**Kick-off: tamper-evident 38-430 cap with two hose barbs**

Laboratories that keep media and reagents in 38-430 bottles have to open the bottle each time they draw or fill, and that lets contamination in. We need a tamper-evident screw cap with two 1/4 inch hose barbs on top, one for liquid and one for filtered air. Each line also needs a connection for a dip tube inside the bottle. Clamps on the tubing will shut the lines. Volume is 50,000 a year.

Given interfaces:
- Neck: 38-430, one right-hand start, pitch 4.23 mm, 37.2 mm over the thread. The rim is 34.8 mm outside, with a bore of 25 to 29 mm depending on the bottle. The bottle's shoulder is 24 mm below the rim. A tamper bead 43 mm across lies 14 to 16.5 mm below the rim.
- Tubing, inside and out: 6.35 mm bore, 9.5 mm outside.

Targets:
- Closed by hand at 2.5 N m, it seals at 0.14 bar on all these necks. It opens without a tool.
- First removal leaves visible evidence that cannot be undone.
- Fitted tubes do not wind up as the cap is screwed on or off. The user can point them any way before tightening.
- Each line passes 1 L/min of water for a loss of at most 0.02 bar.
- A barb takes a 25 N sideways knock at its tip. With the cap off the bottle, nothing comes loose when a hose is pushed on with 40 N.
- At most 55 mm across, 70 mm tall and 25 g, so that a small empty bottle stays upright.
- It bears 70% ethanol and 20 minutes in an autoclave at 121 °C, and comes apart by hand for washing.

We mould laboratory plasticware and pack it in a clean room. There is no gluing or welding station there. One person assembles by hand, with no push above 50 N.

The designer's answer:

**Two turns without winding the tubes**

The thread decides the layout. Seating the cap takes about 8.4 mm of travel, which at 4.23 mm pitch is two turns. If the barbs are moulded into the cap, two fitted tubes wrap round each other twice at every closing. So the barbs go on an insert that stays still while a threaded shell turns round it.

The insert can enter the shell from above or below. From above, whatever snaps it in place also carries the sealing load. I estimate that load by taking friction as 0.2, acting at the thread (radius about 18 mm) and at the sliding face (about 14 mm): 2500 / (0.67 + 0.2 × 32) gives about 350 N. No snap that a hand can release will hold that. From below, a flange on the insert lies under the shell and takes the load in plain compression, and the snap only keeps the insert from falling out. I choose below.

The barbs point straight up. Laid sideways on a 25 mm boss, one each way, two 16.2 mm barbs would measure 57 mm across, over the 55 mm limit, and their passages would need a bend. Upright, each passage is one straight bore from barb tip to spigot end.

**Sealing a neck whose bore varies by 4 mm**

A plug seal cannot serve bores from 25 to 29 mm, so I seal on the rim with a flat silicone ring, 2 mm thick and 40 Shore A. Under 350 N the contact pressure is 0.8 MPa on the narrowest bore, where the land is widest (350 / 444 mm²), against 0.014 MPa inside the bottle. I expect about 0.4 mm of squeeze on a 27 mm bore. The ring stretches from 22.7 mm onto a 24.2 mm pilot, and two low ridges keep it there. The ridges measure 24.7 mm, so they still enter a 25 mm neck.

The load runs from thread to shell wall, shoulder, a sleeve hanging under the shoulder, flange, gasket and rim. The sleeve is slit into four posts and four fingers. Each post is braced to the wall, and posts and braces together press on the flange over about 83 mm², which is 4 MPa. The fingers end 0.5 mm higher, so they never carry thrust. Silicone grips the rim harder than polypropylene grips polypropylene, so the sliding happens at the posts and the tubes stay put.

**The snap and the swivel**

The insert's journal is 26.1 to 26.3 mm across and 13 mm long. It runs in the sleeve with 0.12 to 0.15 mm of clearance a side. Every millimetre of journal adds to the height, so I stop there.

Hooks on the fingers close to 25.1 mm and lap 0.5 mm under the journal. On the way in, a cone on the boss spreads them 0.6 mm. The fingers are curved in plan, with their edges 1.2 mm from the neutral axis, so the strain at the root is about 3 × 1.2 × 0.6 / 10.3² = 2%, which polypropylene takes repeatedly. At an estimated 11 N/mm a finger, the four push back with 26 N in all, so the assembly push should be of that order. The hook faces slope 15 degrees, so a firm push drives the fingers apart and the insert comes out for washing.

**The band**

A shrink sleeve would be one more piece, fitted by the laboratory after filling. I mould a band onto the shell instead, hung from ten bridges across a 1.1 mm gap. It ends 23 mm below the rim, 1 mm clear of the bottle's shoulder. Four lips inside it, with a bore of 41.4 mm, pass the 43 mm bead and hook 0.8 mm under it on each side. Between the lips the band's foot is only 1 mm thick, so the sills below its four windows can bow outward as the lips pass.

Each bridge is 1.2 mm wide and tapers to 0.28 mm at the band. Together they make 3.3 mm², and at about 33 MPa they tear at 110 N. I estimate 33 N to push the lips over the bead at first closing. The lips also drag round the bead with about 30 N, which loads the bridges sideways, so their survival is to be tested.

**Barbs and the neck they must fit through**

The crest is 8 mm, which stretches the tube 26%. Behind it the tube relaxes onto a 6.8 mm stem. Over the crest, 9.5 mm tubing swells to about 10.7 mm. At 13.7 mm pitch, two dip tubes then measure 24.4 mm over both, just inside a 25 mm neck. The 0.3 mm a side must also cover the tubing's tolerance, which is still to be checked. Above the cap the same pitch leaves 3 mm between hoses.

The bore is 4.4 mm at its narrowest and opens to 4.95 mm at the barb tip, where about 0.6 mm of wall is left. I go no larger. At 1 L/min the water moves at 1.1 m/s, and entry, exit and friction together cost about 0.012 bar.

A solid boss would cool slowly and sink, and would add about 5 g, taking the cap past 25 g. I core it from below, leaving a duct round each bore and a 2 mm roof.

**Material and tooling**

Shell and insert are medical polypropylene. High-density polyethylene melts near 130 °C and would sag in the autoclave. At 50,000 a year both are injection moulded.

The shell needs an unscrewing core for the thread and two side slides for the band. That sets the window jambs parallel to the slides' travel. It also keeps every bore above the thread no wider than the 35.2 mm thread crests, so that the core can leave.

The insert uses slides for stems and journal. The sealing cones and the gasket face sit in unsplit steel, so no parting line crosses them. Pins from both ends form the bores, which are therefore narrowest where the pins meet. The gasket is die cut from sheet. Nothing is bought in.

**Assembly**

The gasket is stretched over the pilot until it lies flat. The shell stands shoulder down on a ring that leaves room for the barbs, so the band carries nothing. The insert goes in through the band, barbs first, until the hooks click. Then it is spun by hand, and samples are leak tested.

**Check against the brief**

- Seal at 0.14 bar: contact pressure is ample on every bore, at least 0.8 MPa against 0.014 MPa; to be leak tested.
- Opening by hand: straight after closing, loosening takes 2.5 − 2 × 0.24 = 2.0 N m, less than closing. Tearing loads the thread with under a third of the clamp force. Met by calculation, to be tested.
- Evidence: the band stays on the bottle with its bridges torn; first closing and tear force to be tested. There is a weakness. The gasket is free after 0.4 mm of lift, but the lips meet the bead only after 0.7 mm, about 60 degrees of turn. The seal therefore eases before the band tears. This stays open: the lips must sit closer under the bead, and the bridges part with less stretch. On a neck without the bead, the cap seals but the band never tears.
- Tubes not winding, free aiming: met in layout. The gasket's friction on the rim must stay above 0.2 × 14 / 15 = 0.19. A wet rim grips less, so this needs a test.
- Flow: met, about 0.012 bar against 0.02 bar.
- Side knock: 25 N × 16.2 mm on a 24.4 mm³ section is 17 MPa at the barb root. The notch at the 0.3 mm root fillet about doubles that, to roughly the 33 MPa polypropylene bears, so this isn't shown yet. The fillet must grow, and the barb then be knock tested. The 0.95 N m it puts on the flange is well below what the clamp resists, about 350 N × 6.6 mm = 2.3 N m.
- Hose push of 40 N: I estimate 75 to 110 N to release the hooks, but a hose pushes off centre. If the journal takes none of the tilt, the nearest finger carries 40 / 4 + 40 × 6.85 / 25.6 = 21 N, and one finger lets go at 19 to 27 N. Not shown: the journal must fit closer or the hook faces slope less, and the hold then be tested. Pressing the insert out for washing takes the same 75 to 110 N, a hard push by hand; to be tested.
- Size: 47.8 mm across and 62.4 mm tall when tight, against 55 and 70 mm. Met.
- Mass: 21 g against 25 g. Met.
- Ethanol and 121 °C: the materials bear both. The cap must be loosened in the autoclave, because polypropylene creeps under clamp load when hot. Cycles to be tested.
- Assembly push under 50 N: expected, to be tested.
- Moulding: about 4 mm of plastic lies between bore and journal, and that sets the insert's cooling time.

design.py (build123d, millimetres) builds the pieces and their assembly, and ends with product, the parts list, where each made piece names the folder of its shop programs. Its other words: bodies: what moves as one, the first standing still; joins: how the copies of a body hold; joints: a tree, each at 0 in the pose drawn; holds_by: the pair that keeps a setting, or hand, or load; lifted: off the floor for this move; stops: copies that meet at the end of a range; followers: pushed along until they touch; order: each copy with the way it comes from, and how far; show: about six seconds of the product at work; comes_out: pulls right out; limbs: a latch, tab or flap that bends as part of its piece; yearly: how many are made in a year; spec: the ratings, loads, sizes and flows of such a product; turn: leaves its place by turning.

FILE: design.py
"""Tamper-evident 38-430 bottle cap with a swivelling insert and two 1/4 inch hose barbs."""

from math import radians, tan

from build123d import *


DRAFT, LOW_DRAFT = 1, 0.6
EDGE, FINE_EDGE, COVE = 0.3, 0.2, 0.6

# Shell: z = 0 at the band's lower edge
THREAD_D, THREAD_PITCH, THREAD_DEPTH = 37.6, 4.23, 1.2  # 38-430 cap, one start, right hand
SEAL_Z = 23  # the rim of a 38-430 neck when the cap is tight; its shoulder, 24 below the rim, clears the band
MOUTH_D, MOUTH_H, THREAD_SPARE = 40, 1.5, 0.6  # lead-in to the thread, and its length past the rim
SHELL_H = 41.6
SHOULDER_T, OPENING_D = 2.5, 26.6
SKIRT_D, SKIRT_Z = 43, 13.1
GRIP_D, GRIP_Z = 41, 22.1
RIBS, RIB_W, RIB_H, RIB_ROUND = 30, 1.5, 0.8, 0.45
SHELL_TURN = 16

# Sleeve under the shoulder, slit into spring fingers that keep the insert and braced posts that press on its flange
SLEEVE_D, SLIT_W, BRACE_T = 29.6, 1.2, 1.4
FINGERS, FINGER_ARC = 4, 38  # from slit to slit
FINGER_SHORT = 0.5  # keeps the fingers off the flange
HOOK_D, HOOK_LEAD, HOOK_LAND, CATCH_SLOPE = 25.1, 1.4, 0.3, 15

# Tamper band
BAND_D, BAND_H, BAND_WALL, BAND_ROUND = 47.8, 12, 1.8, 1
FOOT_WALL, FOOT_H = 1, 3.5  # lets the sills bow out over the bead
THROAT_D, RIM_T = 42.6, 2.1
JAMB_NEAR, JAMB_FAR = 9.8, 20.8
JAMB_END = 7  # where the slides stop, just inside the band
SILL_Z, WINDOW_H, WINDOW_ROUND = 4.9, 5.7, 0.5
LIPS, LIP_ARC, LIP_D, LIP_Z, LIP_LAND = 4, 28, 41.4, 5.8, 0.7  # each under a lintel of the same bore
KNEE_D, KNEE_Z = 42.6, 3.2  # the lips' ramp eases off here, which spares the bridges at first closing
BRIDGES, BRIDGE_ARC, BRIDGE_START = 10, 3.2, 24
BRIDGE_T = 0.5  # at the skirt; it tapers to 0.3 at the band, where it tears

# Gasket
GASKET_D, GASKET_T, GASKET_STRETCH = 33.5, 2, 1.5  # 40 Shore A, 34.5 across when fitted, for a 38-430 rim with a bore of 25 to 29
SQUEEZE = 0.4  # at 2.5 N m

# Insert: z = 0 at the flange's sealing face
FLANGE_D, FLANGE_T, GATE_FLAT = 34.5, 2, 0.6  # passes the thread's crests; the flat takes the gate's stub
JOURNAL_D, WAIST_D, END_PLAY = 26.1, 24.7, 0.6  # the journal turns in the sleeve, the hooks lie in the waist
BOSS_D, BOSS_PROUD, BOSS_ROUND = 25, 4, 1
BOSS_ROOF = 2
BEAD_D, BEAD_RISE, BEAD_H, BEAD_GAP = 26.3, 0.45, 2.4, 7.6
RECESS_W, RECESS_H, RECESS_DEPTH = 4.5, 1.9, 0.25  # in each gap of the bead
MARK_D, MARK_DEPTH, MARK_AT = 3.6, 0.1, (-1.8, -6)  # ejector's mark, under the translucent roof
PILOT_D, PILOT_BORE, PILOT_H = 24.2, 22.2, 3.5  # enters the neck's bore
KEEPER_D, KEEPER_ARC, KEEPER_FLANK = 24.7, 120, 0.4  # two ridges that keep the gasket on the pilot
PORT_PITCH = 13.7
PORT_BORE = 4.4  # at its narrowest
DUCT_D = 8.2  # round each bore inside the insert, joined to its wall
BARB_H, STEM_D, CREST_D, NOSE_D = 16.2, 6.8, 8, 6.3  # for tubing of 1/4 inch bore
NOSE_H, CONE_H, CREST_H = 2.2, 2.6, 0.3
SPIGOT_H = 11  # the same barb underneath, for dip tubes
INSERT_TURN = 4

CEILING_Z = SHELL_H - SHOULDER_T
THREAD_Z = SKIRT_Z + MOUTH_H
THREAD_END_Z = SEAL_Z + THREAD_SPARE
RIM_Z = BAND_H - RIM_T
BAND_BORE = BAND_D - 2 * BAND_WALL
FOOT_BORE = BAND_D - 2 * FOOT_WALL
LIP_ROOT_D = BAND_BORE + 2 * EDGE
LIP_START = 180 / LIPS - LIP_ARC / 2
INSERT_Z = SEAL_Z + GASKET_T - SQUEEZE - END_PLAY
THRUST_Z = INSERT_Z + FLANGE_T + END_PLAY
FINGER_Z = THRUST_Z + FINGER_SHORT
HOOK_Z = FINGER_Z + HOOK_LEAD + HOOK_LAND
SLEEVE_BORE = OPENING_D - 2 * (SHELL_H - HOOK_Z) * tan(radians(LOW_DRAFT))
SEAT_Z = SHELL_H - INSERT_Z
BOSS_Z = SEAT_Z + BOSS_PROUD
ROOF_Z = BOSS_Z - BOSS_ROOF
TIP_Z = BOSS_Z + BARB_H
HEAD_H = NOSE_H + CONE_H + CREST_H
SPIGOT_Z = -PILOT_H - SPIGOT_H
PINS_Z = (SPIGOT_Z + TIP_Z) / 2
GASKET_BORE = PILOT_D - GASKET_STRETCH
PORTS = [(-PORT_PITCH / 2, 0), (PORT_PITCH / 2, 0)]


def lean(height, angle=DRAFT):
    """How far a drafted wall leans over its height."""
    return height * tan(radians(angle))


def turned(*points, arc=360):
    """A half section of (radius, z) corners, revolved about z; a third number rounds its corner."""
    with BuildPart(mode=Mode.PRIVATE) as body:
        with BuildSketch(Plane.XZ) as section:
            Polygon(*[point[:2] for point in points], align=None)
            for r, z, radius in (point for point in points if len(point) == 3):
                fillet(section.vertices().sort_by_distance((r, z))[0], radius)
        revolve(axis=Axis.Z, revolution_arc=arc)
    return body.part


def ring(inner_d, outer_d, z0, z1, arc=360):
    """A ring of rectangular section, or an arc of it."""
    return turned((inner_d / 2, z0), (outer_d / 2, z0), (outer_d / 2, z1), (inner_d / 2, z1), arc=arc)


def catch(d):
    """The point at diameter d on the cone where the insert's journal rests on the hooks."""
    return d / 2, HOOK_Z + lean((d - HOOK_D) / 2, CATCH_SLOPE)


def opening():
    """The sleeve's bore above the hooks."""
    return turned((0, HOOK_Z), (SLEEVE_BORE / 2, HOOK_Z), (OPENING_D / 2, SHELL_H), (0, SHELL_H))


def shell_hollow():
    """The room inside band and shell; above the thread it is as narrow as the crests, which must pass its core."""
    collar_r, collar_z = THREAD_D / 2 - THREAD_DEPTH, THREAD_END_Z + THREAD_DEPTH
    taper = lean(CEILING_Z - THRUST_Z, LOW_DRAFT)
    with BuildPart(mode=Mode.PRIVATE) as hollow:
        add(turned((0, 0), (FOOT_BORE / 2, 0), (FOOT_BORE / 2 - lean(FOOT_H), FOOT_H), (BAND_BORE / 2, SILL_Z),
                   (BAND_BORE / 2 - lean(RIM_Z - SILL_Z), RIM_Z), (THROAT_D / 2, RIM_Z), (THROAT_D / 2, SKIRT_Z),
                   (MOUTH_D / 2, SKIRT_Z), (THREAD_D / 2, THREAD_Z), (THREAD_D / 2, THREAD_END_Z), (collar_r, collar_z),
                   (collar_r - lean(CEILING_Z - collar_z, LOW_DRAFT), CEILING_Z, COVE), (SLEEVE_D / 2 + taper, CEILING_Z, COVE),
                   (SLEEVE_D / 2, THRUST_Z), (OPENING_D / 2, THRUST_Z), (SLEEVE_BORE / 2, HOOK_Z), (0, HOOK_Z)))
        with PolarLocations(0, LIPS, LIP_START):
            add(ring(LIP_D, THROAT_D, RIM_Z, BAND_H, arc=LIP_ARC), mode=Mode.SUBTRACT)  # the lintels
    return hollow.part


def windows():
    """The band's four windows; their jambs run along x, as the mould's two slides do."""
    with BuildPart(mode=Mode.PRIVATE) as prisms:
        with BuildSketch(Plane.YZ.offset(BAND_D / 2)):
            with Locations((0, SILL_Z + WINDOW_H / 2)), GridLocations(JAMB_NEAR + JAMB_FAR, 0, 2, 1):
                RectangleRounded(JAMB_FAR - JAMB_NEAR, WINDOW_H, WINDOW_ROUND)
        extrude(amount=JAMB_END - BAND_D / 2, taper=LOW_DRAFT)
        mirror(about=Plane.YZ)
    return prisms.part


def grip_rib():
    """One rib on +x, as deep in the wall as it stands proud."""
    with BuildPart(mode=Mode.PRIVATE) as rib:
        for rise in (0, SHELL_H - GRIP_Z):
            with BuildSketch(Plane.XY.offset(GRIP_Z + rise)), Locations((GRIP_D / 2 - lean(rise), 0)):
                RectangleRounded(2 * RIB_H, RIB_W - 2 * lean(rise, LOW_DRAFT), RIB_ROUND)
        loft(ruled=True)
        fillet(rib.edges().group_by(Axis.Z)[-1], EDGE)
    return rib.part


def blade(inner_d, outer_d, thickness, taper):
    """A radial plate on +x, from the sleeve's end up to the ceiling."""
    with BuildPart(mode=Mode.PRIVATE) as plate:
        with BuildSketch(Plane.XY.offset(THRUST_Z)), Locations(((inner_d + outer_d) / 4, 0)):
            Rectangle((outer_d - inner_d) / 2, thickness)
        extrude(amount=CEILING_Z - THRUST_Z, taper=taper)
    return plate.part


def finger_room():
    """The slits beside the fingers, and the room under their ends."""
    inner_d, outer_d = WAIST_D, SLEEVE_D + 4 * COVE
    slit = blade(inner_d, outer_d, SLIT_W, LOW_DRAFT)
    with BuildPart(mode=Mode.PRIVATE) as room:
        with PolarLocations(0, FINGERS, -FINGER_ARC / 2):
            add([slit, Rot(0, 0, FINGER_ARC) * slit, ring(inner_d, outer_d, THRUST_Z, FINGER_Z, arc=FINGER_ARC)])
    return room.part


def bridge(angle):
    """It hangs from the skirt onto the inner face of the band's rim, or of a lintel."""
    r = (LIP_D if 0 < (angle - LIP_START) % (360 / LIPS) < LIP_ARC else THROAT_D) / 2
    return Rot(0, 0, angle) * turned((r, SILL_Z + WINDOW_H), (r, SKIRT_Z), (r - BRIDGE_T, SKIRT_Z), arc=BRIDGE_ARC)


def make_shell():
    body = turned((0, SKIRT_Z), (SKIRT_D / 2, SKIRT_Z), (SKIRT_D / 2 - lean(GRIP_Z - SKIRT_Z), GRIP_Z),
                  (GRIP_D / 2, GRIP_Z), (GRIP_D / 2 - lean(SHELL_H - GRIP_Z), SHELL_H, EDGE), (0, SHELL_H))
    hook = turned((OPENING_D / 2, FINGER_Z), catch(OPENING_D), catch(HOOK_D), (HOOK_D / 2, HOOK_Z - HOOK_LAND), arc=FINGER_ARC)
    # The lips hook 0.8 under the neck's bead and hold the band down while the bridges tear.
    lip = turned((FOOT_BORE / 2, 0), (FOOT_BORE / 2, SILL_Z), (LIP_ROOT_D / 2, SILL_Z), (LIP_D / 2 + LIP_LAND, LIP_Z),
                 (LIP_D / 2, LIP_Z), (KNEE_D / 2, KNEE_Z), arc=LIP_ARC)
    with BuildPart() as shell:
        add(turned((0, 0), (BAND_D / 2, 0), (BAND_D / 2 - lean(BAND_H), BAND_H, BAND_ROUND), (0, BAND_H)))
        add(windows(), mode=Mode.SUBTRACT)
        fillet(shell.edges(Select.NEW).filter_by(lambda edge: abs(edge.center().X) > JAMB_END + 1), FINE_EDGE)
        add(body)
        add([shell_hollow(), opening()], mode=Mode.SUBTRACT)
        with PolarLocations(0, RIBS):
            add(grip_rib())
        with PolarLocations(0, FINGERS, -FINGER_ARC / 2):
            add(hook)
        add(finger_room(), mode=Mode.SUBTRACT)
        with PolarLocations(0, FINGERS, 180 / FINGERS):
            add(blade(SLEEVE_D - BRACE_T, THREAD_D, BRACE_T, -LOW_DRAFT))
        with PolarLocations(0, LIPS, LIP_START):
            add(lip)
        add([bridge(BRIDGE_START + n * 360 / BRIDGES) for n in range(BRIDGES)])
    return shell.part


def insert_hollow():
    """The room under the boss, between the two ducts; it drains into the bottle."""
    with BuildPart(mode=Mode.PRIVATE) as hollow:
        for z in (-PILOT_H, ROOF_Z):
            taper = lean(z + PILOT_H, LOW_DRAFT)
            with BuildSketch(Plane.XY.offset(z)):
                Circle(PILOT_BORE / 2 - taper)
                with Locations(*PORTS):
                    Circle(DUCT_D / 2 + taper, mode=Mode.SUBTRACT)
                offset(amount=-COVE)
                offset(amount=COVE)  # fills the slits between ducts and wall
        loft(ruled=True)
        with Locations((*MARK_AT, ROOF_Z)):
            Cylinder(MARK_D / 2, 2 * MARK_DEPTH)
    return hollow.part


def port_bore():
    """One passage, narrowest at its middle, where two core pins meet."""
    mouth_r = PORT_BORE / 2 + lean(TIP_Z - PINS_Z, LOW_DRAFT)
    return turned((0, SPIGOT_Z), (mouth_r, SPIGOT_Z), (PORT_BORE / 2, PINS_Z), (mouth_r, TIP_Z), (0, TIP_Z))


def barb(height):
    """A stem with one cone and a straight nose, standing on z = 0."""
    crest_z = height - HEAD_H
    return turned((0, 0), (STEM_D / 2, 0), (STEM_D / 2, crest_z), (CREST_D / 2, crest_z), (CREST_D / 2, crest_z + CREST_H),
                  (NOSE_D / 2, height - NOSE_H), (NOSE_D / 2 - lean(NOSE_H), height, FINE_EDGE), (0, height))


def make_insert():
    (waist_r, waist_z), (journal_r, journal_z) = catch(WAIST_D), catch(JOURNAL_D)
    # The bead's cone spreads the fingers, and their hooks close under the journal.
    body = turned((0, -PILOT_H), (PILOT_D / 2 - FINE_EDGE, -PILOT_H), (PILOT_D / 2, -GASKET_T), (PILOT_D / 2, -KEEPER_FLANK),
                  (KEEPER_D / 2, 0), (FLANGE_D / 2, 0), (FLANGE_D / 2, FLANGE_T), (waist_r, FLANGE_T, EDGE),
                  (waist_r, waist_z - INSERT_Z), (journal_r, journal_z - INSERT_Z), (BEAD_D / 2, SEAT_Z + BEAD_RISE),
                  (BOSS_D / 2, SEAT_Z + BEAD_H), (BOSS_D / 2, BOSS_Z, BOSS_ROUND), (0, BOSS_Z))
    gaps = turned((BOSS_D / 2, SEAT_Z - RECESS_H), (OPENING_D / 2, SEAT_Z - RECESS_H - BEAD_H),
                  (OPENING_D / 2, SEAT_Z + BEAD_H), (BOSS_D / 2, SEAT_Z + BEAD_H)) & Box(BEAD_GAP, FLANGE_D, 2 * BOSS_Z)
    keeper = turned((PILOT_D / 2 - FINE_EDGE, -PILOT_H), (KEEPER_D / 2, -GASKET_T - KEEPER_FLANK), (PILOT_D / 2, -GASKET_T),
                    (PILOT_D / 2 - FINE_EDGE, -GASKET_T), arc=KEEPER_ARC)
    with BuildPart() as insert:
        add(body)
        add(gaps, mode=Mode.SUBTRACT)
        with Locations((0, 0, SEAT_Z)), GridLocations(0, BOSS_D, 1, 2):
            Box(RECESS_W, 2 * RECESS_DEPTH, 2 * RECESS_H, mode=Mode.SUBTRACT)
        with Locations((FLANGE_D / 2, 0, FLANGE_T / 2)):
            Box(2 * GATE_FLAT, FLANGE_D, FLANGE_T, mode=Mode.SUBTRACT)
        with PolarLocations(0, 2, 90 - KEEPER_ARC / 2):
            add(keeper)
        add(insert_hollow(), mode=Mode.SUBTRACT)
        with Locations(*PORTS):
            add([Pos(0, 0, BOSS_Z) * barb(BARB_H), Pos(0, 0, -PILOT_H) * Rot(180, 0, 0) * barb(SPIGOT_H)])
        roots = insert.edges().filter_by(GeomType.CIRCLE).filter_by(lambda edge: abs(edge.radius - STEM_D / 2) < 0.01)
        fillet(roots.filter_by_position(Axis.Z, -PILOT_H - EDGE, BOSS_Z + EDGE), EDGE)
        with Locations(*PORTS):
            add(port_bore(), mode=Mode.SUBTRACT)
    return insert.part


def make_gasket():
    with BuildPart() as gasket:
        with BuildSketch():
            Circle(GASKET_D / 2)
            Circle(GASKET_BORE / 2, mode=Mode.SUBTRACT)
        extrude(amount=GASKET_T)
    return gasket.part


if __name__ == "__main__":
    assembly = Compound(children=[
        Location((0, 0, 0), (0, 0, SHELL_TURN)) * make_shell(),  # Shell-1
        Location((0, 0, INSERT_Z), (0, 0, INSERT_TURN)) * make_insert(),  # Insert-1
        Location((0, 0, INSERT_Z - GASKET_T)) * make_gasket(),  # Gasket-1
    ])

THREAD = {"male": False, "d": THREAD_D, "pitch": THREAD_PITCH,
          "from": [0, 0, THREAD_Z], "to": [0, 0, THREAD_END_Z]}
RIB_AT = [GRIP_D / 2, 0, (GRIP_Z + SHELL_H) / 2]
STEM_AT = [(PORT_PITCH + STEM_D) / 2, 0, INSERT_Z + (BOSS_Z + TIP_Z - HEAD_H) / 2]
NOSE_AT = [(PORT_PITCH + NOSE_D) / 2, 0, INSERT_Z + TIP_Z - NOSE_H]
SNAP, SNAP_TRAVEL = ["Insert-1", "Shell-1"], 16
FINGER_NAMES = [f"finger {n + 1}" for n in range(FINGERS)]
BEAD_MEETS, BEAD_PASSES = (HOOK_Z - HOOK_LAND - SHELL_H - rise for rise in (BEAD_H, BEAD_RISE))
# Any 38-430 neck is sealed; only one with the tamper bead tears the band. The mate is named by its thread
NECK, TIGHT = "38-430 neck", round(360 * (SEAL_Z - THREAD_Z) / THREAD_PITCH)
GASKET_LANDS = TIGHT - round(360 * SQUEEZE / THREAD_PITCH)
HOSE, HOSE_TRAVEL = "1/4 inch hose", 15


def finger(n):
    """A finger of the sleeve as a limb: it bends outward about its root under the shoulder."""
    def turn(point, start=0):
        return [round(c, 3) for c in Vector(point).rotate(Axis.Z, start + n * 360 / FINGERS)]

    half_w, root_z = lean(OPENING_D / 2, FINGER_ARC / 2), CEILING_Z - COVE
    corners = turn((PILOT_BORE / 2, -half_w, THRUST_Z)), turn((SLEEVE_D / 2 + COVE, half_w, root_z))
    return {"name": FINGER_NAMES[n], "of": "Shell-1", "box": [list(map(end, *corners)) for end in (min, max)], "range": [0, 4.5],
            "at": turn(((OPENING_D + SLEEVE_D) / 4, 0, root_z), SHELL_TURN), "axis": turn((0, -1, 0), SHELL_TURN)}


product = {
    "name": "Tamper-evident 38-430 cap with two 1/4 inch hose barbs",
    "yearly": 50000,
    "pieces": {
        "Shell": {"folder": "shell", "material": "PP medical", "finish": "white plastic", "threads": [THREAD]},
        "Insert": {"folder": "insert", "material": "PP medical", "finish": "frosted clear plastic"},
        "Gasket": {"folder": "gasket", "material": "silicone", "finish": "white rubber"},
    },
    # The band tears off the shell at first opening; it is one moulding with it and has no joint
    "bodies": {"shell": ["Shell-1"], "insert": ["Insert-1", "Gasket-1"]},
    # The gasket is stretched onto the pilot and drawn at its cut size; the snap only keeps the insert captive
    "joins": [["Gasket-1", "Insert-1", "press"], [*SNAP, "snap"]],
    # The insert is pressed out through the band to be cleaned or exchanged. The snap holds only this slide;
    # the turn is free and endless until the cap is tight on a bottle, and is given as one revolution
    "joints": [{"name": "ports", "type": "turn-slide", "on": "shell", "moves": "insert", "at": [0, 0, SHELL_H], "axis": [0, 0, 1],
                "range": {"slide": [-INSERT_Z - TIP_Z, END_PLAY], "turn": [0, 360]}, "comes_out": True, "lifted": True,
                "holds_by": ["Insert-1", FINGER_NAMES[0]]}],
    "stops": [{"joint": "ports.slide", "at": END_PLAY, "between": SNAP}],
    "limbs": [finger(n) for n in range(FINGERS)],
    "followers": [{"joint": name, "between": [name, "Insert-1"], "toward": -1} for name in FINGER_NAMES],
    "order": [
        {"put": ["Shell-1"]},
        {"group": "ported insert", "steps": [{"put": ["Insert-1"]}, {"put": ["Gasket-1"], "from": [0, 0, -1], "travel": 20}]},
        {"put": ["@ported insert"], "from": [0, 0, -1], "travel": 65},
    ],
    "show": [{"move": {"ports.turn": 270}, "seconds": 3}, {"move": {"ports.turn": 180}, "seconds": 1},
             {"move": {"ports.turn": 360}, "seconds": 2}],
    "spec": {
        "size": [48, 48, 62], "grams": 21, "bar": 0.14,
        "mates": [["Shell-1", "38-430 cap"]],
        "wetted": ["Insert-1", "Gasket-1"], "meets": ["water", "ethanol", "autoclave"], "range_c": [0, 121],
        "flows": [{"of": "water", "bar": 0.14, "in": [x, 0, INSERT_Z + SPIGOT_Z + 1], "out": [x, 0, INSERT_Z + TIP_Z - 1], "bore": 3.5}
                  for x, _ in PORTS],
        "loads": [{"on": "Insert-1", "newtons": 50, "way": [0, 0, 1], "at": STEM_AT},
                  {"on": "Insert-1", "newtons": 30, "way": [0, 1, 0], "at": NOSE_AT},
                  {"on": "Insert-1", "newtons": 40, "way": [0, 0, -1], "at": NOSE_AT}],
        "acts": [
            # The insert is pushed in from below, or drawn home by a barb as here.
            {"act": "snap insert in", "joint": "ports.slide", "from": -SNAP_TRAVEL, "to": 0, "grip": "Insert-1",
             "at": [PORT_PITCH / 2, -STEM_D / 2, STEM_AT[2]], "hold": "Shell-1", "by": FINGER_NAMES, "source": "worked",
             "curve": [[-SNAP_TRAVEL, 0], [BEAD_MEETS, 0], [BEAD_PASSES, 25], [BEAD_PASSES + HOOK_LAND, 9], [-0.2, 8], [-0.1, -10], [0, 0]]},
            {"act": "dip tube on spigot", "mate": HOSE, "from": 0, "to": SPIGOT_H, "grip": "Insert-1",
             "at": [PORT_PITCH / 2, 0, INSERT_Z + SPIGOT_Z], "hold": "Shell-1", "by": ["stretch of the hose"], "source": "worked",
             "curve": [[0, 0], [NOSE_H, 2], [HEAD_H, 25], [7, 22], [SPIGOT_H, 29]]},
            {"act": "hose on barb", "mate": HOSE, "from": 0, "to": HOSE_TRAVEL, "grip": "Insert-1",
             "at": STEM_AT, "hold": "Shell-1", "by": ["stretch of the hose"], "source": "worked",
             "curve": [[0, 0], [NOSE_H, 2], [HEAD_H, 25], [7, 22], [HOSE_TRAVEL, 35]]},
            {"act": "aim ports", "joint": "ports.turn", "from": 0, "to": 360, "grip": "Insert-1",
             "at": STEM_AT, "hold": "Shell-1", "by": [SNAP], "source": "worked",
             "curve": [[0, 0.4], [5, 0.3], [360, 0.3]]},
            {"act": "screw cap", "mate": NECK, "from": 0, "to": TIGHT, "grip": "Shell-1", "at": RIB_AT,
             "by": ["Gasket-1", "thread friction", "lips passing the neck's bead"], "source": "worked",
             "curve": [[0, 10], [220, 20], [485, 800], [500, 640], [650, 640], [660, 50], [GASKET_LANDS, 60], [TIGHT, 2500]]},
            {"act": "unscrew cap and tear band", "mate": NECK, "from": TIGHT, "to": 0, "grip": "Shell-1", "at": RIB_AT,
             "by": ["Gasket-1", "thread friction", "tearing of the bridges"], "source": "worked",
             "curve": [[TIGHT, 1250], [GASKET_LANDS, 50], [655, 50], [605, 900], [575, 20], [0, 10]]},
            {"act": "lift", "mate": "bench", "from": 0, "to": 40, "grip": "Shell-1", "at": RIB_AT,
             "by": ["weight"], "source": "worked", "curve": [[0, 0.21], [40, 0.21]]},
            {"act": "hose off barb", "mate": HOSE, "from": HOSE_TRAVEL, "to": 0, "grip": "Insert-1",
             "at": STEM_AT, "hold": "Shell-1", "by": ["stretch of the hose"], "source": "worked",
             "curve": [[HOSE_TRAVEL, 0], [13, 50], [6, 30], [5, 5], [0, 0]]},
            {"act": "press insert out", "joint": "ports.slide", "from": 0, "to": -SNAP_TRAVEL, "grip": "Insert-1",
             "at": [0, 0, INSERT_Z + BOSS_Z], "hold": "Shell-1", "by": FINGER_NAMES, "source": "worked",
             "curve": [[0, 0], [-0.15, 100], [-0.4, 8], [BEAD_PASSES + HOOK_LAND, 9], [BEAD_PASSES, -2], [BEAD_MEETS, 0], [-SNAP_TRAVEL, 0]]},
        ],
    },
}
